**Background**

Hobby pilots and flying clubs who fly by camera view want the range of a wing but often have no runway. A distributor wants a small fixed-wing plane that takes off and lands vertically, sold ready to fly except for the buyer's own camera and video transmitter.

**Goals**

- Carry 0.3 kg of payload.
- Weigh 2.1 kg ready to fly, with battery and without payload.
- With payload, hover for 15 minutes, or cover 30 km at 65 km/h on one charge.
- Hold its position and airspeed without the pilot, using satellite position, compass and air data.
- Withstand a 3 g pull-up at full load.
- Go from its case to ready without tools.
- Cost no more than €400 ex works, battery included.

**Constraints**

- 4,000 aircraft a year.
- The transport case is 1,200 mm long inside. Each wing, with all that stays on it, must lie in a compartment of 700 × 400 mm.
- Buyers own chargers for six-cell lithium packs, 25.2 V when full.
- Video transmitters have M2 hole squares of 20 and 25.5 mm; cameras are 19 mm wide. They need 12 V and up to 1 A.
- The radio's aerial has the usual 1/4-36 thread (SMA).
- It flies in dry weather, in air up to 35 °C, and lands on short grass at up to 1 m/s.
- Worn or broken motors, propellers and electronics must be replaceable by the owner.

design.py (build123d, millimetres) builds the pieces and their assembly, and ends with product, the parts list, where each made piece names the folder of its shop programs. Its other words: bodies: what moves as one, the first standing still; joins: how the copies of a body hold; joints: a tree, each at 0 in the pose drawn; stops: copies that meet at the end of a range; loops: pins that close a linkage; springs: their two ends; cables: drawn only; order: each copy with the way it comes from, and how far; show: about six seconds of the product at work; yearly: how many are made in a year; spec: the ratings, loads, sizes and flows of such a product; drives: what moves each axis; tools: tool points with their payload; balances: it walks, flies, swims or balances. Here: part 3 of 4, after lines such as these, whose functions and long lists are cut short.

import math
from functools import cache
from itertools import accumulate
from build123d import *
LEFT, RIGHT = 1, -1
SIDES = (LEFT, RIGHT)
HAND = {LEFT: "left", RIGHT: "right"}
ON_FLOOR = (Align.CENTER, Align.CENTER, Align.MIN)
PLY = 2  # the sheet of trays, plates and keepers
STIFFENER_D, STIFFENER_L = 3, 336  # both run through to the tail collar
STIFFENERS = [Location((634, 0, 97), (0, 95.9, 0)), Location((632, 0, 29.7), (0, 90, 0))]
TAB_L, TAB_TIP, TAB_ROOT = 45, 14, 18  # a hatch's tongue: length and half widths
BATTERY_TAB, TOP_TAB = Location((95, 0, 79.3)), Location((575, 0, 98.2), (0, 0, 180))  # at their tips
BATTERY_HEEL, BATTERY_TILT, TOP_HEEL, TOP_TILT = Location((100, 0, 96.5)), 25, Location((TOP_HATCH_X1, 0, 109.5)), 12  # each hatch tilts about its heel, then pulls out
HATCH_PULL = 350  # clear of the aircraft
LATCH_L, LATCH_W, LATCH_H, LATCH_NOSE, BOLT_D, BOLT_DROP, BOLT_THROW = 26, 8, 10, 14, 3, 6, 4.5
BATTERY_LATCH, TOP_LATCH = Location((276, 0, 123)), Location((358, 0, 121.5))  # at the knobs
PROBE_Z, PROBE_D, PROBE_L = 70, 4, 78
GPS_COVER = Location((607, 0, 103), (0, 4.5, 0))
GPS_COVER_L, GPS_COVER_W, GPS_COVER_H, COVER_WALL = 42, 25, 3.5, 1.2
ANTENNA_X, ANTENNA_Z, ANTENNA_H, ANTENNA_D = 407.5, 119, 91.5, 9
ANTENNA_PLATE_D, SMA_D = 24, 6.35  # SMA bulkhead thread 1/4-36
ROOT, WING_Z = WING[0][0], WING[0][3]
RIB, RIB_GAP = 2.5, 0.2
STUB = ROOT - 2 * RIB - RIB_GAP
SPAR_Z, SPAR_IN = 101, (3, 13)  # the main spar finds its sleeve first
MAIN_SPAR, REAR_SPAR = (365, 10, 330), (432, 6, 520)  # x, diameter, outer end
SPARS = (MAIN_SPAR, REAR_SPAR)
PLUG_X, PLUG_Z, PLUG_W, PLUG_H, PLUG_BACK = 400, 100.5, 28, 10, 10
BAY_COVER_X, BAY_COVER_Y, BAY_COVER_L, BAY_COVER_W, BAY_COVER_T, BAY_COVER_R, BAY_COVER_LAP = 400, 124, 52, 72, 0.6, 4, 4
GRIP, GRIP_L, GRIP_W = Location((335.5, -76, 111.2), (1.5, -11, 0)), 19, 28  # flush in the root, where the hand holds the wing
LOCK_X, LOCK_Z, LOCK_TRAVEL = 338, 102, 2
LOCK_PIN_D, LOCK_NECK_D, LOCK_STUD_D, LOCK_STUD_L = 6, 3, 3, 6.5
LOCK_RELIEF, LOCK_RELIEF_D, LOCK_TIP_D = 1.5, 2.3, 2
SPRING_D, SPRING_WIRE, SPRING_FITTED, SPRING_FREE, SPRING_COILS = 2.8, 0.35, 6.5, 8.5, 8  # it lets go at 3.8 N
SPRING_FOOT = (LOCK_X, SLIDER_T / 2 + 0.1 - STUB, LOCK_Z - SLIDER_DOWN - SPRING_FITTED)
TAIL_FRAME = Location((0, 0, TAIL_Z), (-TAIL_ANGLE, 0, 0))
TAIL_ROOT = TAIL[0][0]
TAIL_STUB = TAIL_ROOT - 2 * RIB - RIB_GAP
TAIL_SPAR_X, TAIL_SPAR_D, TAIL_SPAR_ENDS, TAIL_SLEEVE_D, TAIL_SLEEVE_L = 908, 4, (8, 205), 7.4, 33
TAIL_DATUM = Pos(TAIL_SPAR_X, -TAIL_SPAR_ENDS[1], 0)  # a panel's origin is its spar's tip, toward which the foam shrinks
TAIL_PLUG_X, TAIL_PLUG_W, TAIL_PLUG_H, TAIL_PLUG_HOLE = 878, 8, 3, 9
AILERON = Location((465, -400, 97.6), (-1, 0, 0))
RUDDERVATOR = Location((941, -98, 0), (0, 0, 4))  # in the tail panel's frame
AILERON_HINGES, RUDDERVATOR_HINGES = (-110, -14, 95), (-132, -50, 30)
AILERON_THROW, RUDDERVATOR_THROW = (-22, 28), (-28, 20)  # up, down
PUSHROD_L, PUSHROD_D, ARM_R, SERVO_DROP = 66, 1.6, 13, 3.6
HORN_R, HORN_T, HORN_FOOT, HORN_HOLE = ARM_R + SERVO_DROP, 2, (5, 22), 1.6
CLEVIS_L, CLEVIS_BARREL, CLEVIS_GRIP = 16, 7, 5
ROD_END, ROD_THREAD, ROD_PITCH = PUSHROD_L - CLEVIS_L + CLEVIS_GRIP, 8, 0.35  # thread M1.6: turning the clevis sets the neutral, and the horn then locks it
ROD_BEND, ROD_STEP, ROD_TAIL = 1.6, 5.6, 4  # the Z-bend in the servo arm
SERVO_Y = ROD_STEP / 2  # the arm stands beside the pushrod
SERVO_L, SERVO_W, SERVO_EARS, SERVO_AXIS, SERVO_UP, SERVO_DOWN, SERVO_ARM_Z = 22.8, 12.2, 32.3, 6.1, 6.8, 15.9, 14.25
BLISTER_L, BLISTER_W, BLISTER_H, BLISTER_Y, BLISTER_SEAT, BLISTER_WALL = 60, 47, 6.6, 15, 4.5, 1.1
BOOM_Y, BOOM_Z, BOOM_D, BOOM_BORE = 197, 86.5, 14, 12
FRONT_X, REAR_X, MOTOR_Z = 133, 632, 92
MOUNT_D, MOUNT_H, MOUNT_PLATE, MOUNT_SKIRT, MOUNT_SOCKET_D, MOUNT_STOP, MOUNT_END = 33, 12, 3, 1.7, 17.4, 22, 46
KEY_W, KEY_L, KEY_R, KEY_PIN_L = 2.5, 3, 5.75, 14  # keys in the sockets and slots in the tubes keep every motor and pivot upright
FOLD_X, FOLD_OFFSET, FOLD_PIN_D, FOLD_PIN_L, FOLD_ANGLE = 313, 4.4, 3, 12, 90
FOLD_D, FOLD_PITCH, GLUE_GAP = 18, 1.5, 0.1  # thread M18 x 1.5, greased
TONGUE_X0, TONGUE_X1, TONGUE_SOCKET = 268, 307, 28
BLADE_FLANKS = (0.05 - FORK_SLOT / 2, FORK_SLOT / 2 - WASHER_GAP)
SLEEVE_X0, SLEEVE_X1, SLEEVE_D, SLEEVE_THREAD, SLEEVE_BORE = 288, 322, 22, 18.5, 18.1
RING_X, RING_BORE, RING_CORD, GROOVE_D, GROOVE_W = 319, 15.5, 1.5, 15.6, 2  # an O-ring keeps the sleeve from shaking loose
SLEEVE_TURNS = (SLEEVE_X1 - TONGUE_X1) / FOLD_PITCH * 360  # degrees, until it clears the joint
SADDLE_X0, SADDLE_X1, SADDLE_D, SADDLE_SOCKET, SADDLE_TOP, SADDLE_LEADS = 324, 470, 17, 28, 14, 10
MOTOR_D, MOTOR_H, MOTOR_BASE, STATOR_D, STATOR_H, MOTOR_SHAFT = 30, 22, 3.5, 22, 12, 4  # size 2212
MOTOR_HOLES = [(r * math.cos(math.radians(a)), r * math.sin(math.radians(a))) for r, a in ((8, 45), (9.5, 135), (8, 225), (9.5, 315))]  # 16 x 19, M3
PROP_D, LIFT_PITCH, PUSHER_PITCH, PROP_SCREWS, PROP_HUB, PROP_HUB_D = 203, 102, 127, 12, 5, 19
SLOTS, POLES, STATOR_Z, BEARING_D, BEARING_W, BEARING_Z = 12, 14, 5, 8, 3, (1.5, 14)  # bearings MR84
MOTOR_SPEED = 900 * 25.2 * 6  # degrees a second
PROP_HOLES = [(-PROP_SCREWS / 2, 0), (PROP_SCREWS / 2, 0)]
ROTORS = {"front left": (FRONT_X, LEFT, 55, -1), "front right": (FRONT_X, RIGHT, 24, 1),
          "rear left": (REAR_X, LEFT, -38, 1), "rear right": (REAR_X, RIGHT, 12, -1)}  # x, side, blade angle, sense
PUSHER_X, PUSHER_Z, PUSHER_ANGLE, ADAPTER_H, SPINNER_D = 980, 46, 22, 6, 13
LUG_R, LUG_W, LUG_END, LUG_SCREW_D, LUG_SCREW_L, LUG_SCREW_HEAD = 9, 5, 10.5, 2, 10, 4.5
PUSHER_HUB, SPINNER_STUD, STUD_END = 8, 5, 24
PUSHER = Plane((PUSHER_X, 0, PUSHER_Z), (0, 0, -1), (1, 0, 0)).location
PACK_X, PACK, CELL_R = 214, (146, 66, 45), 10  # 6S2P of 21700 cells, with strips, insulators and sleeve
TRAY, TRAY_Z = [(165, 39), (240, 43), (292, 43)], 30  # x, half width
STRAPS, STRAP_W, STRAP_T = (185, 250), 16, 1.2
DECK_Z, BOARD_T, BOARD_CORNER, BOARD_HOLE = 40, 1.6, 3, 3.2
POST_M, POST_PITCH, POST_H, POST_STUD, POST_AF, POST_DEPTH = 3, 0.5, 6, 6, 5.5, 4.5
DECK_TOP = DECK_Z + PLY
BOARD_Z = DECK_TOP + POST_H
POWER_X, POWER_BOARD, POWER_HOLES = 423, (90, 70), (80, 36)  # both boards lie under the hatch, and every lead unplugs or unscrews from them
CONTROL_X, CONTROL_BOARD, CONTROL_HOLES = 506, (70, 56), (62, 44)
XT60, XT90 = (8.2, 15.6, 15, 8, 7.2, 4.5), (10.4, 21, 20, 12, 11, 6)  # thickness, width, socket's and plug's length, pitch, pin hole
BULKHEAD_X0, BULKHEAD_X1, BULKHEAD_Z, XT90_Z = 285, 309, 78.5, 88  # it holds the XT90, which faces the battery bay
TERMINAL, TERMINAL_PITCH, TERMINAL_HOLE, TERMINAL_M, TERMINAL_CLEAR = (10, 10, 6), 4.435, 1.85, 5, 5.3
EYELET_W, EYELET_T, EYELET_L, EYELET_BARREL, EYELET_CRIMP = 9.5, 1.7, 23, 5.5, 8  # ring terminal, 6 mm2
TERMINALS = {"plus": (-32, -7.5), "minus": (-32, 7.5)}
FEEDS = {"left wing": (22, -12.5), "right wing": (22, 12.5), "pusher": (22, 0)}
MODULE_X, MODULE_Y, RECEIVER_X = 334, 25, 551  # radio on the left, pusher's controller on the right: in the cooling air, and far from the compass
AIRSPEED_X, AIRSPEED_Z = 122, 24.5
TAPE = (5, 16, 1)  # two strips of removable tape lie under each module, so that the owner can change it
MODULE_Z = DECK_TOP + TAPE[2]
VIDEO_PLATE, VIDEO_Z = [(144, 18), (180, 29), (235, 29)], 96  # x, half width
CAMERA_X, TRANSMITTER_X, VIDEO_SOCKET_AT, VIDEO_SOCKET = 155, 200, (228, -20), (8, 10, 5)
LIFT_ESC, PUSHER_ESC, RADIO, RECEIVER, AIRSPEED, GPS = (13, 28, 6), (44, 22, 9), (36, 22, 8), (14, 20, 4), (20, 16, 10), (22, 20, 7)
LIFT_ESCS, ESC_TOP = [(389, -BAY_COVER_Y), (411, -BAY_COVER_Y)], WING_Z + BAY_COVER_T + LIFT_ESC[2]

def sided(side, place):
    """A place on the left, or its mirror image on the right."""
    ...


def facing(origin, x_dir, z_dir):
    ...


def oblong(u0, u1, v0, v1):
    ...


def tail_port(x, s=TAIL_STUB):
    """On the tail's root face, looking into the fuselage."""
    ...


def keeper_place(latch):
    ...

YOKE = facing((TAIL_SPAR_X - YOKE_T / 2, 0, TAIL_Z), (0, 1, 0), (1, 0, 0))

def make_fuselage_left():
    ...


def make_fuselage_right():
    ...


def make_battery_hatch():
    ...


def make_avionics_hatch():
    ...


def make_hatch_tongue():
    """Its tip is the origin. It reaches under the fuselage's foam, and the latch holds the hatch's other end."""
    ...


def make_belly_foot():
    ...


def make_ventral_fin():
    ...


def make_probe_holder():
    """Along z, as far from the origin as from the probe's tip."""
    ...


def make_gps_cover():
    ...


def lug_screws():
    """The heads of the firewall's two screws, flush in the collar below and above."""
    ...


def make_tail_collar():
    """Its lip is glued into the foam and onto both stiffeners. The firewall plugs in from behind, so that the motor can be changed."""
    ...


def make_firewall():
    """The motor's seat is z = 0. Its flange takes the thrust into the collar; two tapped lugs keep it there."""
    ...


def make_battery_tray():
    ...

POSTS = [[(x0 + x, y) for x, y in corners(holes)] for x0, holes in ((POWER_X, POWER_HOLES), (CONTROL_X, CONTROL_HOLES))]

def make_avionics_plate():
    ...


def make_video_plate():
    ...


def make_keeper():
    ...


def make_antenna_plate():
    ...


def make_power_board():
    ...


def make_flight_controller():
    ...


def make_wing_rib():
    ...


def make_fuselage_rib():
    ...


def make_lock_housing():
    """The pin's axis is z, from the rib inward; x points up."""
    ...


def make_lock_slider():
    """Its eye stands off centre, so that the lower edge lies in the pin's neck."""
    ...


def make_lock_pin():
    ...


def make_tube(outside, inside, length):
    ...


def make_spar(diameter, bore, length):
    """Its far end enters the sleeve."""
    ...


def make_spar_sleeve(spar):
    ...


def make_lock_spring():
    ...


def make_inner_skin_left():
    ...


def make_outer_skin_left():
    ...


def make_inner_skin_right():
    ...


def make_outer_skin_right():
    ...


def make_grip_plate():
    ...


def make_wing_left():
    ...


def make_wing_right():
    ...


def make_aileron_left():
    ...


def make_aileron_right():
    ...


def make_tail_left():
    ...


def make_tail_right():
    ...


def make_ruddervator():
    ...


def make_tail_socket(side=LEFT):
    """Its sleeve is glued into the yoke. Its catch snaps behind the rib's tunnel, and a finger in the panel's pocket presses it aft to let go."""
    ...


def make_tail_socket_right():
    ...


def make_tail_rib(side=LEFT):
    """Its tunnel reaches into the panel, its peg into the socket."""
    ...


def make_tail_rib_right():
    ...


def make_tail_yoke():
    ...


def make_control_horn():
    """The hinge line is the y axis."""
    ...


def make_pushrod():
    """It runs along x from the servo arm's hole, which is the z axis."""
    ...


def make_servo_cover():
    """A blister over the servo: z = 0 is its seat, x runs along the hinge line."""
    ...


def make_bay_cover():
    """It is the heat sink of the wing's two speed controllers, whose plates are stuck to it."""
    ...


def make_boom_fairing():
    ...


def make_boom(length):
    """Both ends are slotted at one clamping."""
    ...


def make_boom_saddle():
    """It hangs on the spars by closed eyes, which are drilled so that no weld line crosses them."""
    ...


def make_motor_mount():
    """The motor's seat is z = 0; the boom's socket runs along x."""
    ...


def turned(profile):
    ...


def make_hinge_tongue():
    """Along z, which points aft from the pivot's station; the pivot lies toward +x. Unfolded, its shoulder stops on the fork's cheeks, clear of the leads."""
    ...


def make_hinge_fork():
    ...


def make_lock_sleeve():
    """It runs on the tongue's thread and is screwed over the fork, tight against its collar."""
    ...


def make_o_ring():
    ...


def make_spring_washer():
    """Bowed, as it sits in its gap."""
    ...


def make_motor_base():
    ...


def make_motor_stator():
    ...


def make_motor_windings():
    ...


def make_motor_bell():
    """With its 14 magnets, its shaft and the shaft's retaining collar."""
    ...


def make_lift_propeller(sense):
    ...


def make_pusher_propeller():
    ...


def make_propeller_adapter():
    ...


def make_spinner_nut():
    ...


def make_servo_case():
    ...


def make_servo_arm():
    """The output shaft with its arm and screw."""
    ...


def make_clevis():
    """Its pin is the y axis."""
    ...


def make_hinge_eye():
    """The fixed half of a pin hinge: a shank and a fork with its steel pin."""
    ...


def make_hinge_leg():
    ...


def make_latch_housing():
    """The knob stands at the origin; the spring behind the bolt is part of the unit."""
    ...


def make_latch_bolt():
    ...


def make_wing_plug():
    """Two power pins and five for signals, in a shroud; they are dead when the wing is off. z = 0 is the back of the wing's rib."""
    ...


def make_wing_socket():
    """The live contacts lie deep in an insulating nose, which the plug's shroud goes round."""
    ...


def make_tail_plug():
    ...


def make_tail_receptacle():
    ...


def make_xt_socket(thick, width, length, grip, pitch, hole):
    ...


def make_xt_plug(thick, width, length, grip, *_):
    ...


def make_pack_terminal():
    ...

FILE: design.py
def make_ring_terminal():
    end = EYELET_L - EYELET_W / 2
    with BuildPart() as ring:
        with BuildSketch():
            Circle(EYELET_W / 2)
            Polygon(*oblong(0, EYELET_W / 2, -EYELET_W / 2, EYELET_W / 2), align=None)
            Circle(TERMINAL_M / 2 + 0.15, mode=Mode.SUBTRACT)
        extrude(amount=EYELET_T)
        with BuildSketch(Plane.YZ.offset(EYELET_W / 2)), Locations((0, EYELET_T / 2)):
            RectangleRounded(EYELET_W, EYELET_T, 0.3)
        with BuildSketch(Plane.YZ.offset(end - EYELET_CRIMP)), Locations((0, EYELET_BARREL / 2)):
            RectangleRounded(EYELET_BARREL, EYELET_BARREL, EYELET_BARREL / 2 - 0.02)
        loft()
        with BuildSketch(Plane.YZ.offset(end - EYELET_CRIMP)), Locations((0, EYELET_BARREL / 2)):
            Circle(EYELET_BARREL / 2)
            Circle(1.9, mode=Mode.SUBTRACT)
        extrude(amount=EYELET_CRIMP)
    return ring.part


def make_terminal_screw():
    with BuildPart() as screw:
        add(turned([(0, -6), (1.9, -6), (TERMINAL_M / 2, -5.4), (TERMINAL_M / 2, 0), (4.75, 0), (4.75, 0.4), (4.3, 1.1), (1.9, 2.75), (0, 2.75)]))
        with BuildSketch(Plane.XY.offset(2.75)):
            RegularPolygon(1.5, 6, major_radius=False)
        extrude(amount=-1.6, mode=Mode.SUBTRACT)
    return screw.part


def make_video_socket():
    """Its mouth looks along x."""
    with BuildPart() as socket:
        Box(*VIDEO_SOCKET, align=ON_FLOOR)
        with Locations((VIDEO_SOCKET[0] / 2, 0, VIDEO_SOCKET[2] / 2)):
            Box(VIDEO_SOCKET[0], VIDEO_SOCKET[1] - 2, VIDEO_SOCKET[2] - 2, mode=Mode.SUBTRACT)
    return socket.part


def make_battery():
    with BuildPart() as pack:
        Box(*PACK, align=ON_FLOOR)
        fillet(pack.edges().filter_by(Axis.X), CELL_R)
        fillet(pack.faces().filter_by(Axis.X).edges(), 1)
    return pack.part


def make_strap():
    """Round the pack and under the tray, whose top is z = 0."""
    with BuildPart() as strap:
        with BuildSketch(Plane.YZ):
            for over, mode in ((STRAP_T, Mode.ADD), (0, Mode.SUBTRACT)):
                with BuildSketch(mode=mode) as loop:
                    Polygon(*oblong(-PACK[1] / 2 - over, PACK[1] / 2 + over, -PLY - over, PACK[2] + over), align=None)
                    fillet(loop.vertices().group_by(Axis.Y)[-1], CELL_R + over)
        extrude(amount=STRAP_W / 2, both=True)
    return strap.part


def make_module(size, part):
    """A small board, or one in a sleeve, with its tallest part on top."""
    length, width, height = size
    with BuildPart() as module:
        with BuildSketch():
            RectangleRounded(length, width, 1.5)
        extrude(amount=height - part[2])
        with Locations((0, 0, height - part[2])):
            Box(*part, align=ON_FLOOR)
        chamfer(module.edges().group_by(Axis.Z)[-1], 0.5)
    return module.part


def make_module_tape():
    with BuildPart() as tape:
        Box(*TAPE, align=ON_FLOOR)
    return tape.part


def make_probe():
    """A pitot-static tube: the total port at the tip, four static ports behind it."""
    r = PROBE_D / 2
    with BuildPart() as probe:
        add(turned([(0.6, 0), (1.2, 0), (r, 2.5), (r, PROBE_L), (0.6, PROBE_L)]))
        with Locations((0, 0, 16)), PolarLocations(r, 4):
            Cylinder(0.35, 1, rotation=(0, 90, 0), mode=Mode.SUBTRACT)
    return probe.part


def make_antenna():
    r = ANTENNA_D / 2
    return turned([(5, 0.1), (6.6, 0.1), (6.2, 14), (r + 0.3, 15.5), (r, ANTENNA_H - 1), (r - 1, ANTENNA_H), (0, ANTENNA_H), (0, 9), (SMA_D / 2, 9), (SMA_D / 2, 2.2), (5, 2.2)])


def make_antenna_jack():
    with BuildPart() as jack:
        add(turned([(0, -10), (1.8, -10), (1.8, -PLY), (SMA_D / 2, -PLY), (SMA_D / 2, 9), (0, 9)]))
        with BuildSketch(Plane.XY.offset(-PLY)):
            RegularPolygon(4, 6, major_radius=False)
        extrude(amount=-2)
    return jack.part


def make_nut(thread, flats, height):
    with BuildPart() as nut:
        with BuildSketch():
            RegularPolygon(flats / 2, 6, major_radius=False)
            Circle(thread / 2, mode=Mode.SUBTRACT)
        extrude(amount=height)
    return nut.part


def make_lock_nut():
    with BuildPart() as nut:
        add(make_nut(3, 5.5, 2.4))
        add(turned([(1.5, 2.4), (2.6, 2.4), (2.6, 3.4), (2.2, 4), (1.5, 4)]))
    return nut.part


def make_standoff():
    hanging, undercut = (Align.CENTER, Align.CENTER, Align.MAX), 1.5 * POST_PITCH
    with BuildPart() as standoff:
        Cylinder(0.59 * POST_AF, POST_H, align=ON_FLOOR)
        chamfer(standoff.edges().filter_by(GeomType.CIRCLE), 0.08 * POST_AF)
        with BuildSketch():
            RegularPolygon(POST_AF / 2, 6, major_radius=False, rotation=30)
        extrude(amount=POST_H, mode=Mode.INTERSECT)
        with Locations((0, 0, POST_H)):
            Cylinder(POST_M / 2, POST_DEPTH, align=hanging, mode=Mode.SUBTRACT)
        Cylinder(POST_M / 2 - 0.65 * POST_PITCH, undercut, align=hanging)
        with Locations((0, 0, -undercut)):
            Cylinder(POST_M / 2, POST_STUD - undercut, align=hanging)
        chamfer(standoff.edges().group_by(Axis.Z)[0], 0.6 * POST_PITCH)
    return standoff.part


def make_damper():
    """A rubber post, male below and female above."""
    with BuildPart() as post:
        Cylinder(3.5, POST_H, align=ON_FLOOR)
        with Locations((0, 0, -POST_STUD)):
            Cylinder(POST_M / 2, POST_STUD, align=ON_FLOOR)
        with Locations((0, 0, POST_H)):
            Hole(POST_M / 2, POST_DEPTH)
    return post.part


def make_cap_screw(length):
    with BuildPart() as screw:
        add(turned([(0, -length), (1.5, -length), (1.5, 0), (2.75, 0), (2.75, 2.7), (2.45, 3), (0, 3)]))
        with BuildSketch(Plane.XY.offset(3)):
            RegularPolygon(1.25, 6, major_radius=False)
        extrude(amount=-1.5, mode=Mode.SUBTRACT)
    return screw.part


def make_lug_screw():
    r, head = LUG_SCREW_D / 2, LUG_SCREW_HEAD / 2
    with BuildPart() as screw:
        add(turned([(0, -LUG_SCREW_L), (r, -LUG_SCREW_L), (r, r - head), (head, 0), (0, 0)]))
        with BuildSketch():
            RegularPolygon(0.65, 6, major_radius=False)
        extrude(amount=-0.9, mode=Mode.SUBTRACT)
    return screw.part


# ---------------------------------------------------------------- places
def both(place):
    return [sided(side, place) for side in SIDES]


def inward(x, y, z, x_dir=(1, 0, 0)):
    return facing((x, -y, z), x_dir, (0, 1, 0))


FLIP = Rot(180, 0, 0)
FOLD = facing((FOLD_X, -BOOM_Y, BOOM_Z), (0, -1, 0), (1, 0, 0))
LOCK = inward(LOCK_X, STUB, LOCK_Z, (0, 0, 1))
MOUNTS = [Location((x, -side * BOOM_Y, MOTOR_Z), (0, 0, 180 * (x == REAR_X))) for x, side, _, _ in ROTORS.values()]
MOTORS = [*MOUNTS, PUSHER]
BELLS = [*(Location((x, -side * BOOM_Y, MOTOR_Z), (0, 0, angle)) for x, side, angle, _ in ROTORS.values()), PUSHER * Rot(0, 0, PUSHER_ANGLE - 90)]
HUBS = [bell * Pos(0, 0, MOTOR_H) for bell in BELLS]
SURFACES = {f"{HAND[side]} {name}": (side, place, hinges, throw) for name, place, hinges, throw in (
    ("aileron", AILERON, AILERON_HINGES, AILERON_THROW), ("ruddervator", TAIL_FRAME * RUDDERVATOR, RUDDERVATOR_HINGES, RUDDERVATOR_THROW)) for side in SIDES}
SERVO = facing((-PUSHROD_L, SERVO_Y + SERVO_ARM_Z, -SERVO_DROP), (1, 0, 0), (0, -1, 0))
ROD_EYE, HORN_EYE = facing((-PUSHROD_L, SERVO_Y, -HORN_R), (1, 0, 0), (0, -1, 0)), Pos(0, 0, -HORN_R)
PUSHER_SEAT = HUBS[4] * Pos(0, 0, ADAPTER_H + PUSHER_HUB) * FLIP  # its cambered face looks forward
BATTERY_SOCKET = facing((BULKHEAD_X1, 0, XT90_Z), (0, 0, 1), (-1, 0, 0))
POWER_TOP = Location((POWER_X, 0, BOARD_Z + BOARD_T))
PACK_TERMINALS = [POWER_TOP * Location(place, 180) for place in TERMINALS.values()]
FEED_SOCKETS = [POWER_TOP * Location(place, 90) for place in FEEDS.values()]
LUG_SCREWS = [PUSHER * head for head in lug_screws()]
TAPES = [Pos(x + side * reach, y, z) for x, y, z, reach in (
    (MODULE_X, -MODULE_Y, DECK_TOP, 15.5), (RECEIVER_X, 0, DECK_TOP, 4), (MODULE_X, MODULE_Y, DECK_TOP, 15.5), (AIRSPEED_X, 0, AIRSPEED_Z - TAPE[2], 6)) for side in SIDES]

def linkages(place):
    """That place at each of the four control surfaces."""
    return [sided(side, frame_ * place) for side, frame_, _, _ in SURFACES.values()]


def pin_hinges():
    return [sided(side, place * Pos(0, y, 0)) for side, place, hinges, _ in SURFACES.values() for y in hinges]


def boom_from(x):
    return facing((x, -BOOM_Y, BOOM_Z), (0, 0, 1), (1, 0, 0))


if __name__ == "__main__":
    wing_rib, fuselage_rib, ruddervator, grip_plate, hatch_tongue = make_wing_rib(), make_fuselage_rib(), make_ruddervator(), make_grip_plate(), make_hatch_tongue()
    main_spar, rear_spar = (make_spar(d, d - 2, end - start) for (_, d, end), start in zip(SPARS, SPAR_IN))
    main_sleeve, rear_sleeve = (make_spar_sleeve(d) for _, d, _ in SPARS)
    tail_spar, stiffener = make_spar(TAIL_SPAR_D, 0, TAIL_SPAR_ENDS[1] - TAIL_SPAR_ENDS[0]), make_tube(STIFFENER_D, 0, STIFFENER_L)
    front_boom = make_boom(TONGUE_X0 + TONGUE_SOCKET - FRONT_X - MOUNT_STOP)
    rear_boom = make_boom(REAR_X - MOUNT_STOP - SADDLE_X1 + SADDLE_SOCKET)
    key_pin, spring_washer = make_tube(KEY_W, 0, KEY_PIN_L), make_spring_washer()
    terminal, ring_terminal, terminal_screw, feed_socket, feed_plug = make_pack_terminal(), make_ring_terminal(), make_terminal_screw(), make_xt_socket(*XT60), make_xt_plug(*XT60)
    lock_housing, lock_slider, lock_spring, lock_pin = make_lock_housing(), make_lock_slider(), make_lock_spring(), make_lock_pin()
    saddle, fairing, mount, bay_cover = make_boom_saddle(), make_boom_fairing(), make_motor_mount(), make_bay_cover()
    fork, tongue, sleeve, pivot = make_hinge_fork(), make_hinge_tongue(), make_lock_sleeve(), make_tube(FOLD_PIN_D, 0, FOLD_PIN_L)
    base, stator, windings, bell, bearing = make_motor_base(), make_motor_stator(), make_motor_windings(), make_motor_bell(), make_tube(BEARING_D, MOTOR_SHAFT, BEARING_W)
    prop_cw, prop_ccw = make_lift_propeller(-1), make_lift_propeller(1)
    servo, arm, pushrod, clevis, horn, servo_cover = make_servo_case(), make_servo_arm(), make_pushrod(), make_clevis(), make_control_horn(), make_servo_cover()
    hinge_eye, hinge_leg, keeper, latch, bolt = make_hinge_eye(), make_hinge_leg(), make_keeper(), make_latch_housing(), make_latch_bolt()
    wing_plug, wing_socket, tail_plug, tail_receptacle = make_wing_plug(), make_wing_socket(), make_tail_plug(), make_tail_receptacle()
    strap, lift_esc, standoff, damper = make_strap(), make_module(LIFT_ESC, (11, 20, 1.5)), make_standoff(), make_damper()
    screw_5, screw_6, screw_8, nut = make_cap_screw(5), make_cap_screw(6), make_cap_screw(8), make_lock_nut()
    lug_screw, o_ring, module_tape = make_lug_screw(), make_o_ring(), make_module_tape()
    assembly = Compound(children=[
        Location() * make_fuselage_left(),  # Fuselage left-1
        Location() * make_fuselage_right(),  # Fuselage right-1
        Location() * make_battery_hatch(),  # Battery hatch-1
        Location() * make_avionics_hatch(),  # Avionics hatch-1
        Location() * make_belly_foot(),  # Belly foot-1
        Location() * make_ventral_fin(),  # Ventral fin-1
        facing((0, 0, PROBE_Z), (0, 0, 1), (1, 0, 0)) * make_probe_holder(),  # Probe holder-1
        facing((0, 0, PROBE_Z), (0, 0, 1), (1, 0, 0)) * make_probe(),  # Pitot tube-1
        GPS_COVER * make_gps_cover(),  # GPS cover-1
        GPS_COVER * Pos(0, 0, GPS_COVER_H - COVER_WALL - GPS[2]) * make_module(GPS, (18, 18, 4)),  # GPS module-1
        PUSHER * make_tail_collar(),  # Tail collar-1
        PUSHER * make_firewall(),  # Firewall-1
        *[place * lug_screw for place in LUG_SCREWS],  # Firewall screw
        *[place * stiffener for place in STIFFENERS],  # Tail stiffener
        YOKE * make_tail_yoke(),  # Tail yoke-1
        Location((0, 0, TRAY_Z)) * make_battery_tray(),  # Battery tray-1
        Location((PACK_X, 0, TRAY_Z + PLY)) * make_battery(),  # Battery-1
        *[Location((x, 0, TRAY_Z + PLY)) * strap for x in STRAPS],  # Battery strap
        Location((0, 0, VIDEO_Z - PLY)) * make_video_plate(),  # Video plate-1
        Location((*VIDEO_SOCKET_AT, VIDEO_Z - PLY)) * FLIP * make_video_socket(),  # Video socket-1
        *[place * latch for place in (BATTERY_LATCH, TOP_LATCH)],  # Latch housing
        *[place * bolt for place in (BATTERY_LATCH, TOP_LATCH)],  # Latch bolt
        *[keeper_place(place) * Rot(0, 0, turn) * keeper for place, turn in ((BATTERY_LATCH, 0), (TOP_LATCH, 180))],  # Latch keeper
        *[place * hatch_tongue for place in (BATTERY_TAB, TOP_TAB)],  # Hatch tongue
        Location((ANTENNA_X, 0, ANTENNA_Z - PLY)) * make_antenna_plate(),  # Antenna plate-1
        Location((ANTENNA_X, 0, ANTENNA_Z)) * make_antenna_jack(),  # Antenna jack-1
        Location((ANTENNA_X, 0, ANTENNA_Z)) * make_nut(SMA_D, 8, 2),  # Antenna nut-1
        Location((ANTENNA_X, 0, ANTENNA_Z)) * make_antenna(),  # Antenna-1
        Location((0, 0, DECK_Z)) * make_avionics_plate(),  # Avionics plate-1
        Location((POWER_X, 0, BOARD_Z)) * make_power_board(),  # Power board-1
        Location((CONTROL_X, 0, BOARD_Z)) * make_flight_controller(),  # Flight controller-1
        *[Location((x, y, DECK_TOP)) * standoff for x, y in POSTS[0]],  # Standoff
        *[Location((x, y, DECK_TOP)) * damper for x, y in POSTS[1]],  # Damper
        *[Location((x, y, DECK_Z)) * FLIP * nut for posts in POSTS for x, y in posts],  # Post nut
        *[Location((x, y, BOARD_Z + BOARD_T)) * screw_5 for posts in POSTS for x, y in posts],  # Board screw
        BATTERY_SOCKET * make_xt_socket(*XT90),  # Battery socket-1
        BATTERY_SOCKET * Pos(0, 0, XT90[2]) * make_xt_plug(*XT90),  # Battery plug-1
        *[place * terminal for place in PACK_TERMINALS],  # Pack terminal
        *[place * Pos(0, 0, TERMINAL[2]) * ring_terminal for place in PACK_TERMINALS],  # Ring terminal
        *[place * Pos(0, 0, TERMINAL[2] + EYELET_T) * terminal_screw for place in PACK_TERMINALS],  # Terminal screw
        *[place * feed_socket for place in FEED_SOCKETS],  # Feed socket
        *[place * Pos(0, 0, XT60[2]) * feed_plug for place in FEED_SOCKETS],  # Feed plug
        Location((MODULE_X, -MODULE_Y, MODULE_Z)) * make_module(RADIO, (26, 18, 4)),  # Data radio-1
        Location((RECEIVER_X, 0, MODULE_Z)) * make_module(RECEIVER, (9, 12, 2)),  # Receiver-1
        Location((AIRSPEED_X, 0, AIRSPEED_Z)) * make_module(AIRSPEED, (12, 10, 7)),  # Airspeed sensor-1
        Location((MODULE_X, MODULE_Y, MODULE_Z)) * make_module(PUSHER_ESC, (32, 20, 2)),  # Pusher controller-1
        *[place * module_tape for place in TAPES],  # Module tape
        inward(MAIN_SPAR[0], STUB + RIB, SPAR_Z) * main_sleeve,  # Main sleeve-1
        inward(REAR_SPAR[0], STUB + RIB, SPAR_Z) * rear_sleeve,  # Rear sleeve-1
        *[place * fuselage_rib for place in both(Pos(0, -STUB - RIB / 2, 0))],  # Fuselage rib
        *[place * wing_socket for place in both(inward(PLUG_X, STUB + RIB, PLUG_Z))],  # Wing socket
        *[place * lock_housing for place in both(LOCK)],  # Lock housing
        *[place * lock_slider for place in both(LOCK * Pos(0, 0, 0.1))],  # Lock slider
        *[place * lock_spring for place in both(Pos(*SPRING_FOOT))],  # Lock spring
        Location() * make_wing_left(),  # Wing left-1
        Location() * make_wing_right(),  # Wing right-1
        Location() * make_inner_skin_left(),  # Inner skin left-1
        Location() * make_inner_skin_right(),  # Inner skin right-1
        Location() * make_outer_skin_left(),  # Outer skin left-1
        Location() * make_outer_skin_right(),  # Outer skin right-1
        *[place * grip_plate for place in both(GRIP)],  # Grip plate
        Location() * make_aileron_left(),  # Aileron left-1
        Location() * make_aileron_right(),  # Aileron right-1
        *[place * wing_rib for place in both(Pos(0, RIB / 2 - ROOT, 0))],  # Wing rib
        *[place * main_spar for place in both(inward(MAIN_SPAR[0], MAIN_SPAR[2], SPAR_Z))],  # Main spar
        *[place * rear_spar for place in both(inward(REAR_SPAR[0], REAR_SPAR[2], SPAR_Z))],  # Rear spar
        *[place * lock_pin for place in both(inward(LOCK_X, ROOT - RIB, LOCK_Z))],  # Lock pin
        *[place * nut for place in both(inward(LOCK_X, ROOT, LOCK_Z) * FLIP)],  # Lock nut
        *[place * wing_plug for place in both(inward(PLUG_X, ROOT, PLUG_Z))],  # Wing plug
        *[place * lift_esc for x, y in LIFT_ESCS for place in both(Pos(x, y, ESC_TOP) * FLIP)],  # Lift controller
        *[place * bay_cover for place in both(Pos(BAY_COVER_X, -BAY_COVER_Y, WING_Z))],  # Bay cover
        *[place * saddle for place in both(Pos(0, -BOOM_Y, BOOM_Z))],  # Boom saddle
        *[place * fairing for place in both(Pos(0, -BOOM_Y, 0))],  # Boom fairing
        *[place * fork for place in both(FOLD)],  # Hinge fork
        *[place * o_ring for place in both(boom_from(RING_X))],  # Sleeve ring
        *[place * tongue for place in both(FOLD)],  # Hinge tongue
        *[place * sleeve for place in both(FOLD)],  # Lock sleeve
        *[place * pivot for place in both(Pos(FOLD_X, -BOOM_Y - FOLD_OFFSET, BOOM_Z - FOLD_PIN_L / 2))],  # Pivot pin
        *[place * Location((FOLD_OFFSET, BLADE_FLANKS[1], 0), (-90, 0, 0)) * spring_washer for place in both(FOLD)],  # Pivot washer
        *[place * Pos(0, KEY_R, TONGUE_X1 - FOLD_X - KEY_PIN_L) * key_pin for place in both(FOLD)],  # Key pin
        *[place * front_boom for place in both(boom_from(FRONT_X + MOUNT_STOP))],  # Front boom
        *[place * rear_boom for place in both(boom_from(SADDLE_X1 - SADDLE_SOCKET))],  # Rear boom
        *[place * mount for place in MOUNTS],  # Motor mount
        *[place * base for place in MOTORS],  # Motor base
        *[place * stator for place in MOTORS],  # Motor stator
        *[place * windings for place in MOTORS],  # Motor windings
        *[place * Pos(0, 0, z) * bearing for place in MOTORS for z in BEARING_Z],  # Motor bearing
        *[place * bell for place in BELLS],  # Motor bell
        *[place * Pos(x, y, -MOUNT_PLATE) * FLIP * screw_6 for place in MOTORS for x, y in MOTOR_HOLES],  # Motor screw
        *[HUBS[k] * prop_cw for k in (0, 3)],  # Propeller CW
        *[HUBS[k] * prop_ccw for k in (1, 2)],  # Propeller CCW
        *[hub * Pos(x, y, PROP_HUB) * screw_8 for hub in HUBS[:4] for x, y in PROP_HOLES],  # Propeller screw
        HUBS[4] * make_propeller_adapter(),  # Propeller adapter-1
        *[HUBS[4] * Pos(x, y, ADAPTER_H - 3.2) * screw_6 for x, y in PROP_HOLES],  # Adapter screw
        PUSHER_SEAT * make_pusher_propeller(),  # Pusher propeller-1
        HUBS[4] * Pos(0, 0, ADAPTER_H + PUSHER_HUB) * make_spinner_nut(),  # Spinner nut-1
        TAIL_FRAME * TAIL_DATUM * make_tail_left(),  # Tail left-1
        sided(RIGHT, TAIL_FRAME * TAIL_DATUM) * make_tail_right(),  # Tail right-1
        *[place * ruddervator for place in (TAIL_FRAME, sided(RIGHT, TAIL_FRAME) * FLIP)],  # Ruddervator
        tail_port(0, TAIL_ROOT) * make_tail_rib(),  # Tail rib-1
        sided(RIGHT, tail_port(0, TAIL_ROOT)) * make_tail_rib_right(),  # Tail rib right-1
        tail_port(0, TAIL_STUB + RIB) * make_tail_socket(),  # Tail socket-1
        sided(RIGHT, tail_port(0, TAIL_STUB + RIB)) * make_tail_socket_right(),  # Tail socket right-1
        *[place * tail_spar for place in both(tail_port(TAIL_SPAR_X, TAIL_SPAR_ENDS[1]))],  # Tail spar
        *[place * tail_plug for place in both(tail_port(TAIL_PLUG_X, TAIL_ROOT))],  # Tail plug
        *[place * tail_receptacle for place in both(tail_port(TAIL_PLUG_X, TAIL_STUB + RIB))],  # Tail receptacle
        *[place * servo for place in linkages(SERVO)],  # Servo case
        *[place * arm for place in linkages(SERVO * Rot(0, 0, -90))],  # Servo arm
        *[place * servo_cover for place in linkages(facing((-PUSHROD_L, BLISTER_Y, -BLISTER_SEAT), (0, 1, 0), (0, 0, -1)))],  # Servo cover
        *[place * pushrod for place in linkages(ROD_EYE)],  # Pushrod
        *[place * clevis for place in linkages(HORN_EYE)],  # Clevis
        *[place * horn for place in linkages(Location())],  # Control horn
        *[place * hinge_eye for place in pin_hinges()],  # Hinge eye
        *[place * hinge_leg for place in pin_hinges()],  # Hinge leg
    ])


# ---------------------------------------------------------------- product
def named(piece, *numbers):
    return [f"{piece}-{n}" for n in numbers]


def each(number, *pieces):
    return [f"{piece}-{number}" for piece in pieces]


def group_of(piece, k, count):
    """The copies that belong to the k-th unit, where each unit has count of them."""
    return named(piece, *range(count * (k - 1) + 1, count * k + 1))


def point(place):
    return [round(v, 3) for v in place.position]


def way(place, axis, sign=1):
    return [round(sign * v, 5) for v in getattr(Plane(place), axis + "_dir")]


def made(name, material, finish, **more):
    return {name: {"folder": name.lower().replace(" ", "_"), "material": material, "finish": finish, **more}}


def bought(name, what, material, finish, grams, **more):
    return {name: {"bought": what, "material": material, "finish": finish, "grams": grams, **more}}


def thread(male, d, pitch, x, y, z0, z1):
    return {"male": male, "d": d, "pitch": pitch, "from": [x, y, z0], "to": [x, y, z1]}


def rod_thread(male, x0, x1, z=0):
    return {"male": male, "d": PUSHROD_D, "pitch": ROD_PITCH, "from": [x0, 0, z], "to": [x1, 0, z]}


def put(copies, come, travel, **more):
    return {"put": [copies] if isinstance(copies, str) else copies, "from": list(come), "travel": travel, **more}


def first(*copies):
    return {"put": list(copies)}


def glued(base, *copies):
    return [[copy, base, "glue"] for copy in copies]


UP, DOWN, AFT, FORE, PORT = (0, 0, 1), (0, 0, -1), (1, 0, 0), (-1, 0, 0), (0, -1, 0)
FOAM, GREY, BLACK, WHITE, CARBON = "#b4b6bc plastic", "#a9acb3 plastic", "black plastic", "white plastic", "#1e2022 plastic"
MOTOR = "brushless outrunner motor 2212, 900 KV, 6S, 20 A, two-screw propeller seat"
SERVO_NAME, LATCH, PIN_HINGE = "hobby servo micro 9 g, metal gears, 5 V, 0.2 N m", "spring hatch latch 26 x 8, throw 4.5", "nylon pin hinge 2 x 20"
SMA = "SMA bulkhead jack with nut"
POST_THREADS = [thread(True, POST_M, POST_PITCH, 0, 0, -1.5 * POST_PITCH, -POST_STUD), thread(False, POST_M, POST_PITCH, 0, 0, POST_H, POST_H - POST_DEPTH)]
PIECES = {}
for entry in (
    # The foam is moulded from beads at 150 g/l, so fuselage, hatches and wings are thin shells on ribs
    *(made(name, "foam", FOAM) for name in ("Fuselage left", "Fuselage right", "Battery hatch", "Avionics hatch", "Wing left", "Wing right", "Aileron left",
                                            "Aileron right", "Tail left", "Tail right", "Ruddervator", "Boom fairing", "Inner skin left", "Inner skin right", "Outer skin left",
                                            "Outer skin right")),
    *(made(name, "ASA", GREY) for name in ("Fuselage rib", "Wing rib", "Lock housing", "Servo cover", "Antenna plate", "Latch keeper")),
    *(made(name, "plywood", "birch") for name in ("Battery tray", "Avionics plate", "Video plate", "Hatch tongue", "Tail yoke")),
    *(made(name, "PA6", GREY) for name in ("Tail rib", "Tail rib right", "Tail socket", "Tail socket right")),
    made("Belly foot", "PA6", "#7d8c94 plastic"), made("Ventral fin", "PA6", "#6f787c plastic"), made("Probe holder", "ASA", WHITE),
    made("GPS cover", "ASA", "#b8405c plastic"), made("Tail collar", "PA6-GF30", GREY), made("Grip plate", "ASA", WHITE), made("Bay cover", "aluminium 5052-H32", "aluminium"),
    made("Firewall", "PA6-GF30", GREY, threads=[{"male": False, "d": LUG_SCREW_D, "pitch": 0.4, "from": point(head * Pos(0, 0, -3.5)), "to": point(head * Pos(0, 0, -LUG_SCREW_L))}
                                                for head in lug_screws()]),
    made("Lock slider", "acetal (POM)", WHITE), made("Control horn", "PA6", WHITE), made("Boom saddle", "PA6-GF30", BLACK), made("Motor mount", "PA6-GF30", BLACK),
    made("Lock spring", "stainless steel 304", "stainless steel"),
    made("Pushrod", "stainless steel 304", "stainless steel", threads=[rod_thread(True, ROD_END - ROD_THREAD, ROD_END, ROD_STEP / 2)]),
    made("Lock pin", "stainless steel 303", "stainless steel", threads=[thread(True, LOCK_STUD_D, 0.5, 0, 0, -LOCK_STUD_L, -LOCK_RELIEF)]),
    made("Hinge fork", "aluminium 6061-T6", "grey anodised"),
    made("Hinge tongue", "aluminium 6061-T6", "aluminium", threads=[thread(True, FOLD_D, FOLD_PITCH, 0, 0, TONGUE_X0 - FOLD_X, TONGUE_X1 - FOLD_X)]),
    made("Lock sleeve", "aluminium 6061-T6", "#7f8890 anodised", threads=[thread(False, FOLD_D, FOLD_PITCH, 0, 0, SLEEVE_X0 - FOLD_X, SLEEVE_X0 + SLEEVE_THREAD - FOLD_X)]),
    made("Power board", "FR4", "green"), made("Flight controller", "FR4", "black"),
    *(bought(name, f"carbon fibre {size}", "carbon fibre", CARBON, grams) for name, size, grams in (
        ("Main spar", "tube 10 x 8, chamfered", 14), ("Rear spar", "tube 6 x 4, chamfered", 12.3), ("Main sleeve", "tube 12 x 10.1, chamfered", 6),
        ("Rear sleeve", "tube 8 x 6.1, chamfered", 4), ("Front boom", "tube 14 x 12, arm length, ends slotted", 8.5), ("Rear boom", "tube 14 x 12, boom length, ends slotted", 10.5),
        ("Tail spar", "rod 4, chamfered", 3.8), ("Tail stiffener", "rod 3", 3.7))),
    bought("Motor base", MOTOR, "aluminium 7075", "black anodised", 6, threads=[thread(False, 3, 0.5, x, y, 0, MOTOR_BASE) for x, y in MOTOR_HOLES]),
    bought("Motor stator", MOTOR, "silicon steel", "steel", 14), bought("Motor windings", MOTOR, "copper", "copper", 10),
    bought("Motor bearing", MOTOR, "bearing steel", "steel", 0.6),
    bought("Motor bell", MOTOR, "aluminium and steel", "black anodised", 25, threads=[thread(False, 3, 0.5, x, y, MOTOR_H, MOTOR_H - 3.6) for x, y in PROP_HOLES]),
    bought("Propeller CW", "propeller 8 x 4, clockwise", "PA6-GF30", BLACK, 8), bought("Propeller CCW", "propeller 8 x 4, anticlockwise", "PA6-GF30", BLACK, 8),
    bought("Pusher propeller", "propeller 8 x 5", "PA6-GF30", BLACK, 9),
    bought("Propeller adapter", "bolt-on propeller adapter M5", "aluminium", "black anodised", 5, threads=[thread(True, SPINNER_STUD, 0.8, 0, 0, ADAPTER_H + PUSHER_HUB - 2, STUD_END)]),
    bought("Spinner nut", "spinner nut M5", "aluminium", "black anodised", 6, threads=[thread(False, SPINNER_STUD, 0.8, 0, 0, 0, 12)]),
    bought("Servo case", SERVO_NAME, "PA6-GF30", BLACK, 10), bought("Servo arm", SERVO_NAME, "acetal", WHITE, 1.5),
    bought("Clevis", "nylon snap clevis M1.6", "PA6", WHITE, 0.2, flexible=True, threads=[rod_thread(False, -CLEVIS_L, CLEVIS_BARREL - CLEVIS_L)]),
    bought("Hinge eye", PIN_HINGE, "PA6", GREY, 0.05), bought("Hinge leg", PIN_HINGE, "PA6", GREY, 0.05),
    bought("Latch housing", LATCH, "PA6", GREY, 2), bought("Latch bolt", LATCH, "PA6", "#55585c plastic", 0.8),
    bought("Lift controller", "brushless speed controller 20 A, 30 A for 10 s, 6S, 25.2 V, with heat plate", "FR4 in a sleeve", BLACK, 9),
    bought("Pusher controller", "brushless speed controller 40 A, 6S, 25.2 V", "FR4 in a sleeve", BLACK, 26),
    # A flight pack has no cut-off, which would drop the aircraft: the charger balances it, and the flight controller lands it when it is low. Its balance lead is not drawn
    bought("Battery", "lithium-ion flight pack 6S2P of high-drain 21700 cells, 21.6 V 10 Ah, 120 A, with balance lead", "cells in a sleeve", "#2a5db0 plastic", 880),
    bought("Battery strap", "hook-and-loop strap 16 x 300", "fabric", "black fabric", 3, flexible=True),
    bought("Battery socket", "XT90 socket with solder cups, 90 A, 120 A for 10 s", "PA6", "yellow plastic", 8),
    bought("Battery plug", "XT90 plug, 90 A, 120 A for 10 s", "PA6", "yellow plastic", 7),
    bought("Feed socket", "XT60 socket for boards, 60 A", "PA6", "yellow plastic", 3.5), bought("Feed plug", "XT60 plug, 60 A", "PA6", "yellow plastic", 3.5),
    bought("Pack terminal", "screw terminal for boards M5, 10 x 10, 8 pins, 85 A, 120 A for 10 s", "brass", "tin", 4.3,
           threads=[thread(False, TERMINAL_M, 0.8, 0, 0, TERMINAL[2], 0)]),
    bought("Video socket", "lead socket, 4 poles 1.25, 1 A", "PA6", WHITE, 0.4),
    bought("Wing plug", "wing plug with shrouded pins, 2 poles 50 A and 5 signal poles", "PA6", BLACK, 7), bought("Wing socket", "wing socket with recessed contacts, 2 poles 50 A and 5 signal poles", "PA6", BLACK, 7),
    bought("Tail plug", "servo plug, 3 poles 2.54, 3 A", "PA6", BLACK, 0.5), bought("Tail receptacle", "servo socket, 3 poles 2.54, 3 A", "PA6", BLACK, 0.5),
    bought("GPS module", "GPS and compass module 5 V", "FR4 and ceramic", "#b9a98a plastic", 8), bought("Data radio", "telemetry radio module 5 V 0.5 W", "FR4", "steel", 10),
    bought("Receiver", "radio control receiver 2.4 GHz 5 V with ceramic aerial", "FR4", "green plastic", 2),
    bought("Airspeed sensor", "differential pressure sensor module MS4525DO, 5 V, I2C", "FR4", "green plastic", 4),
    bought("Module tape", "removable double-sided foam tape 5 x 1, cut to 16", "foam tape", WHITE, 0.05),
    bought("Pitot tube", "pitot-static tube 4 x 78", "stainless steel", "stainless steel", 4),
    bought("Antenna", "rod antenna with SMA plug", "TPU on brass", BLACK, 9, threads=[thread(False, SMA_D, 0.706, 0, 0, 2.2, 9)]),
    bought("Antenna jack", SMA, "brass", "brass", 2.5, threads=[thread(True, SMA_D, 0.706, 0, 0, -PLY, 9)]),
    bought("Antenna nut", "nut 1/4-36 for an SMA jack", "brass", "brass", 0.4, threads=[thread(False, SMA_D, 0.706, 0, 0, 0, 2)]),
    bought("Standoff", "male-female hexagon standoff M3 x 6 + 6, 5.5 across flats, brass", "brass", "brass", 1.41, threads=POST_THREADS),
    bought("Damper", "anti-vibration standoff M3, 7 x 6, male and female", "steel in rubber", "black rubber", 0.8, threads=POST_THREADS),
    *({name: {"bought": size}} for name, size in (("Pivot pin", "ISO2338 3x12"), ("Pivot washer", "DIN137 M3"), ("Key pin", "ISO2338 2.5x14"), ("Post nut", "ISO10511 M3"),
                                                  ("Lock nut", "ISO10511 M3"), ("Ring terminal", "ring_terminal_bare 6-m5"), ("Terminal screw", "ISO7380 M5x6"),
                                                  ("Sleeve ring", "ORING 15.5x1.5"), ("Firewall screw", "ISO10642 M2x10"))),
    # Motor, propeller, adapter, terminal and board screws go in with thread locker. Seen from behind the pusher turns anticlockwise, so its drag tightens the spinner nut.
    *({name: {"bought": f"ISO4762 M3x{length}", "finish": "blackened steel"}} for name, length in (("Board screw", 5), ("Motor screw", 6), ("Adapter screw", 6), ("Propeller screw", 8))),
):
    PIECES.update(entry)

BODIES, JOINTS, JOINS, STOPS, LOOPS, SPRINGS, DRIVES, ORDER, CABLES = {"airframe": []}, [], [], [], [], [], [], [], []
HALVES, TAIL_RIBS, TAIL_SOCKETS = ("Fuselage left-1", "Fuselage right-1"), ("Tail rib-1", "Tail rib right-1"), ("Tail socket-1", "Tail socket right-1")


def joint(name, kind, on, moves, place, axis, **more):
    JOINTS.append({"name": name, "type": kind, "on": on, "moves": moves, "at": point(place), "axis": list(axis), **more})


def motor_unit(k):
    return [*each(k, "Motor base", "Motor stator", "Motor windings"), *group_of("Motor bearing", k, 2)]


def motor_steps(k):
    out = way(MOTORS[k - 1], "z")
    return [put([*motor_unit(k), f"Motor bell-{k}"], out, 30), put(group_of("Motor screw", k, 4), way(MOTORS[k - 1], "z", -1), 20)]


def surface_steps(k, foam):
    """Servo, cover, control surface and pushrod go onto their panel."""
    place = linkages(Location())[k - 1]
    under, aft = way(place, "z", -1), way(place, "x")
    hinges = [*group_of("Hinge eye", k, 3), *group_of("Hinge leg", k, 3)]
    ORDER.append({"group": f"surface {k}", "steps": [first(foam), put(f"Control horn-{k}", under, 25), put(hinges, way(place, "x", -1), 15)]})
    return [put(each(k, "Servo case", "Servo arm"), under, 25), put(f"Servo cover-{k}", under, 20), put(f"@surface {k}", aft, 50),
            {"put": [f"Pushrod-{k}"], "in_place": "threaded"}, {"put": [f"Clevis-{k}"], "in_place": "opened"}]

# Spars, sleeves and ribs are glued in a jig, which sets their spacing; the booms' parts stop on their sockets' floors and keys.
# Each latch keeper is glued with its hatch shut, which takes up the play.

# Wings, with their booms and folding arms
for n, side in enumerate(SIDES, 1):
    hand, out, wing = HAND[side], (0, -side, 0), f"Wing {HAND[side]}-1"
    skins = each(1, f"Inner skin {hand}", f"Outer skin {hand}")
    BODIES[f"{hand} wing"] = [wing, *skins, *each(n, "Grip plate", "Wing rib", "Main spar", "Rear spar", "Lock pin", "Lock nut", "Wing plug", "Bay cover", "Boom saddle", "Boom fairing", "Hinge fork",
                                          "Pivot pin", "Pivot washer", "Sleeve ring", "Rear boom", "Servo case", "Servo cover"), *named("Lift controller", n, n + 2), *group_of("Hinge eye", n, 3),
                              f"Motor mount-{n + 2}", *motor_unit(n + 2), *group_of("Motor screw", n + 2, 4)]
    BODIES[f"{hand} arm"] = [*each(n, "Hinge tongue", "Key pin", "Front boom", "Motor mount"), *motor_unit(n), *group_of("Motor screw", n, 4)]
    BODIES[f"{hand} sleeve"], BODIES[f"{hand} button"] = [f"Lock sleeve-{n}"], [f"Lock slider-{n}"]
    joint(f"{hand} wing lock", "slide", "airframe", f"{hand} button", sided(side, LOCK), DOWN, range=[0, LOCK_TRAVEL])
    joint(f"{hand} wing off", "slide", "airframe", f"{hand} wing", sided(side, Pos(MAIN_SPAR[0], -ROOT, SPAR_Z)), out, range=[0, ROOT + 3], comes_out=True,
          after={f"{hand} wing lock": LOCK_TRAVEL}, holds_by=each(n, "Lock slider", "Lock pin"))
    joint(f"{hand} arm fold", "hinge", f"{hand} wing", f"{hand} arm", sided(side, FOLD * Pos(FOLD_OFFSET, 0, 0)), (0, 0, side), range=[0, FOLD_ANGLE],
          after={f"{hand} arm lock": SLEEVE_TURNS, f"front {hand} rotor": -ROTORS[f"front {hand}"][2]}, holds_by=each(n, "Pivot washer", "Hinge tongue"))
    joint(f"{hand} arm lock", "screw", f"{hand} arm", f"{hand} sleeve", sided(side, FOLD), FORE, pitch=FOLD_PITCH,
          range=[0, (SLEEVE_X0 + SLEEVE_THREAD + FOLD_PITCH - TONGUE_X0) / FOLD_PITCH * 360], comes_out=True,  # off its thread it stays on the boom
          holds_by=each(n, "Sleeve ring", "Lock sleeve"))
    STOPS += [{"joint": f"{hand} arm fold", "at": at, "between": each(n, "Hinge tongue", "Hinge fork")} for at in (0, FOLD_ANGLE)]
    STOPS += [{"joint": f"{hand} wing lock", "at": at, "between": each(n, "Lock slider", "Lock housing")} for at in (0, LOCK_TRAVEL)]
    SPRINGS.append({"copy": f"Lock spring-{n}", "from": ["airframe", point(sided(side, Pos(*SPRING_FOOT)))],
                    "to": [f"{hand} button", point(sided(side, Pos(*SPRING_FOOT) * Pos(0, 0, SPRING_FITTED)))]})
    JOINS += [*glued(wing, *skins, *each(n, "Grip plate", "Wing rib", "Main spar", "Rear spar", "Boom saddle", "Boom fairing")),
              *glued(f"Boom fairing-{n}", *skins), *glued(skins[0], f"Bay cover-{n}"), *glued(skins[1], *each(n, "Servo cover", "Main spar")),
              *glued(f"Bay cover-{n}", *named("Lift controller", n, n + 2)), [*each(n, "Key pin", "Hinge tongue"), "press"],
              *glued(f"Boom saddle-{n}", *each(n, "Main spar", "Rear spar", "Hinge fork", "Rear boom", "Boom fairing")),
              *glued(f"Wing rib-{n}", *each(n, "Wing plug", "Main spar", "Rear spar")), *glued(f"Rear boom-{n}", f"Motor mount-{n + 2}"),
              *glued(f"Front boom-{n}", *each(n, "Hinge tongue", "Motor mount")), [*each(n, "Pivot pin", "Hinge fork"), "press"],
              *glued(f"Fuselage rib-{n}", HALVES[n - 1], "Main sleeve-1", "Rear sleeve-1", *each(n, "Lock housing", "Wing socket"))]
    ORDER += [
        {"group": f"{hand} tongue", "steps": [first(f"Hinge tongue-{n}"), put(f"Key pin-{n}", AFT, 25)]},
        {"group": f"{hand} bay", "steps": [first(f"Bay cover-{n}"), put(named("Lift controller", n, n + 2), UP, 10)]},
        {"group": f"{hand} boom", "steps": [
            first(f"Hinge fork-{n}"), put(f"Sleeve ring-{n}", FORE, 14), put(f"@{hand} tongue", FORE, 15), put(f"Pivot washer-{n}", out, 12), put(f"Pivot pin-{n}", UP, 16),
            put(f"Lock sleeve-{n}", FORE, 56), put(f"Boom saddle-{n}", AFT, 25), put(f"Front boom-{n}", FORE, 31), put(f"Rear boom-{n}", AFT, 30),
            put(f"Motor mount-{n}", FORE, 26), put(f"Motor mount-{n + 2}", AFT, 26), *motor_steps(n), *motor_steps(n + 2), put(each(n, "Main spar", "Rear spar"), out, 215)]},
        {"group": f"{hand} root", "steps": [first(f"Wing rib-{n}"), put(f"Lock pin-{n}", (0, side, 0), 10), put(f"Lock nut-{n}", out, 8), put(f"Wing plug-{n}", out, 12)]},
        {"group": f"{hand} lock", "steps": [first(f"Lock housing-{n}"), put(f"Lock slider-{n}", out, 10), put(f"Lock spring-{n}", out, 6), put(f"Fuselage rib-{n}", out, 8),
                                            put(f"Wing socket-{n}", (0, side, 0), 8)]}]
    steps = surface_steps(n, f"Aileron {hand}-1")
    ORDER.append({"group": f"{hand} wing", "steps": [
        first(wing), put(f"@{hand} boom", DOWN, 45), put(f"@{hand} root", (0, side, 0), 75), put(skins, DOWN, 20),
        put(f"Boom fairing-{n}", DOWN, 20), put(f"@{hand} bay", DOWN, 12), put(f"Grip plate-{n}", UP, 8), *steps]})
    # Tail panels
    tail, along = f"Tail {hand}-1", way(sided(side, tail_port(0)), "z", -1)
    rib, socket = TAIL_RIBS[n - 1], TAIL_SOCKETS[n - 1]
    JOINS += [*glued(tail, rib, f"Servo cover-{n + 2}"), [tail, f"Tail spar-{n}", "overmould"], *glued(rib, *each(n, "Tail spar", "Tail plug")),
              *glued(socket, HALVES[n - 1], "Tail yoke-1", f"Tail receptacle-{n}"), [rib, socket, "snap"]]
    steps = surface_steps(n + 2, f"Ruddervator-{n}")
    ORDER.append({"group": f"{hand} tail", "steps": [
        first(f"Tail spar-{n}"), put(tail, along, 165), put(rib, [-v for v in along], 46),
        put(f"Tail plug-{n}", [-v for v in along], 12), *steps]})

# Rotors
LIFT_PROPS = ["Propeller CW-1", "Propeller CCW-1", "Propeller CCW-2", "Propeller CW-2"]
for k, (name, (x, side, _, sense)) in enumerate(ROTORS.items(), 1):
    BODIES[f"{name} rotor"] = [f"Motor bell-{k}", LIFT_PROPS[k - 1], *group_of("Propeller screw", k, 2)]
    joint(f"{name} rotor", "hinge", f"{HAND[side]} {'arm' if x == FRONT_X else 'wing'}", f"{name} rotor", MOTORS[k - 1], UP)
    DRIVES.append({"joint": f"{name} rotor", "by": each(k, "Motor stator", "Motor bell"), "rated": 0.13, "peak": 0.21, "speed": MOTOR_SPEED})
BODIES["pusher"] = ["Motor bell-5", "Propeller adapter-1", *named("Adapter screw", 1, 2), "Pusher propeller-1", "Spinner nut-1"]
joint("pusher", "hinge", "airframe", "pusher", PUSHER, AFT)  # it runs only in the air: its disc reaches below the fin
DRIVES.append({"joint": "pusher", "by": each(5, "Motor stator", "Motor bell"), "rated": 0.13, "peak": 0.21, "speed": MOTOR_SPEED})

# Control surfaces: the servo's arm, the pushrod and the horn close a four-bar linkage
for k, (name, (side, _, _, throw)) in enumerate(SURFACES.items(), 1):
    place, aileron = linkages(Location())[k - 1], k <= 2
    on, axis = f"{HAND[side]} wing" if aileron else "airframe", way(place, "y")
    panel, foam = (f"Wing {HAND[side]}-1", f"Aileron {HAND[side]}-1") if aileron else (f"Tail {HAND[side]}-1", f"Ruddervator-{k - 2}")
    BODIES[name] = [foam, f"Control horn-{k}", *group_of("Hinge leg", k, 3)]
    BODIES[f"{name} servo arm"], BODIES[f"{name} pushrod"] = [f"Servo arm-{k}"], each(k, "Pushrod", "Clevis")
    joint(f"{name} servo", "hinge", on, f"{name} servo arm", linkages(SERVO * Pos(0, 0, SERVO_ARM_Z))[k - 1], axis,
          range=[round(math.degrees(math.asin(HORN_R / ARM_R * math.sin(math.radians(angle)))), 1) for angle in throw])
    joint(f"{name} pushrod", "hinge", f"{name} servo arm", f"{name} pushrod", linkages(ROD_EYE)[k - 1], axis)
    joint(name, "hinge", on, name, place, axis, range=list(throw))
    LOOPS.append({"between": [f"{name} pushrod", name], "at": point(linkages(HORN_EYE)[k - 1]), "axis": axis})
    DRIVES.append({"joint": f"{name} servo", "by": each(k, "Servo case", "Servo arm"), "rated": 0.07, "peak": 0.2, "speed": 545})
    JOINS += [*glued(panel, f"Servo case-{k}", *group_of("Hinge eye", k, 3)), *glued(foam, f"Control horn-{k}", *group_of("Hinge leg", k, 3))]

# Hatches: a sprung bolt at one end, a tongue under the foam at the other. There are no magnets, for the compass's sake.
BODIES["battery hatch"] = each(1, "Battery hatch", "Video plate", "Latch housing", "Hatch tongue", "Video socket")
BODIES["avionics hatch"] = ["Avionics hatch-1", "Latch keeper-2", "Hatch tongue-2", *each(1, "Antenna plate", "Antenna jack", "Antenna nut", "Antenna")]
HATCH_STEPS = []
for k, (name, on, place, heel, tilt, aft) in enumerate((("battery", "battery hatch", BATTERY_LATCH, BATTERY_HEEL, BATTERY_TILT, 1),
                                                        ("avionics", "airframe", TOP_LATCH, TOP_HEEL, TOP_TILT, -1)), 1):
    about, pull = [0, -aft, 0], way(Rot(0, -aft * tilt, 0), "x", aft)
    BODIES[f"{name} bolt"] = [f"Latch bolt-{k}"]
    joint(f"{name} hatch", "turn-slide", "airframe", f"{name} hatch", heel, pull, about=about, range={"turn": [0, tilt], "slide": [0, HATCH_PULL]}, comes_out=True,
          after={f"{name} latch": BOLT_THROW, f"{name} hatch.turn": tilt}, holds_by=each(k, "Latch bolt", "Latch keeper"))
    joint(f"{name} latch", "slide", on, f"{name} bolt", place * Pos(0, 0, -BOLT_DROP), FORE, range=[0, BOLT_THROW], holds_by=each(k, "Latch bolt", "Latch housing"))
    HATCH_STEPS.append({"put": [f"@{name} hatch"], "turn": {"at": point(heel), "axis": about, "angle": tilt}, "path": [[round(TAB_L * v, 2) for v in pull], [0, 0, 50]]})

MODULES = ["Data radio-1", "Receiver-1", "Pusher controller-1"]
TAPED = [*MODULES, "Airspeed sensor-1"]  # the tape's own adhesive holds them
DECK_TAPES, SENSOR_TAPES = named("Module tape", 1, 2, 3, 4, 5, 6), named("Module tape", 7, 8)
ON_POWER_BOARD, BANDS = [*named("Pack terminal", 1, 2), *named("Feed socket", 1, 2, 3)], named("Battery strap", 1, 2)
GROUPED = ["Battery tray-1", "Avionics plate-1", "Probe holder-1", "Latch housing-2", *named("Tail stiffener", 1, 2), "Tail yoke-1", *SENSOR_TAPES]
TRAPPED = ["Belly foot-1", "Ventral fin-1", "Battery socket-1"]
JOINS += [[*HALVES, "glue"], *(join for half in HALVES for join in glued(half, *GROUPED, *TRAPPED, "Main sleeve-1", "Rear sleeve-1", "Tail collar-1", "GPS cover-1", "Latch keeper-1")),
          *glued("Tail collar-1", *named("Tail stiffener", 1, 2)), *glued("Tail yoke-1", "Tail stiffener-1"),
          *glued("Probe holder-1", "Pitot tube-1"), *glued("GPS cover-1", "GPS module-1"), *glued("Avionics plate-1", *DECK_TAPES),
          *(join for k, module in enumerate(TAPED, 1) for join in glued(module, *group_of("Module tape", k, 2))),
          *glued("Battery hatch-1", *BODIES["battery hatch"][1:4]), *glued("Video plate-1", "Video socket-1"), *glued("Avionics hatch-1", *BODIES["avionics hatch"][1:4]),
          *([part, "Power board-1", "solder"] for part in ON_POWER_BOARD),
          ["Battery plug-1", "Battery socket-1", "press"],  # the XT plugs' sprung contacts grip, and they are pulled by hand
          *([*each(k, "Feed plug", "Feed socket"), "press"] for k in (1, 2, 3)),
          *([band, "Battery-1", "tie"] for band in BANDS)]  # the straps pass through slots and under the tray, and lie open until the pack is in
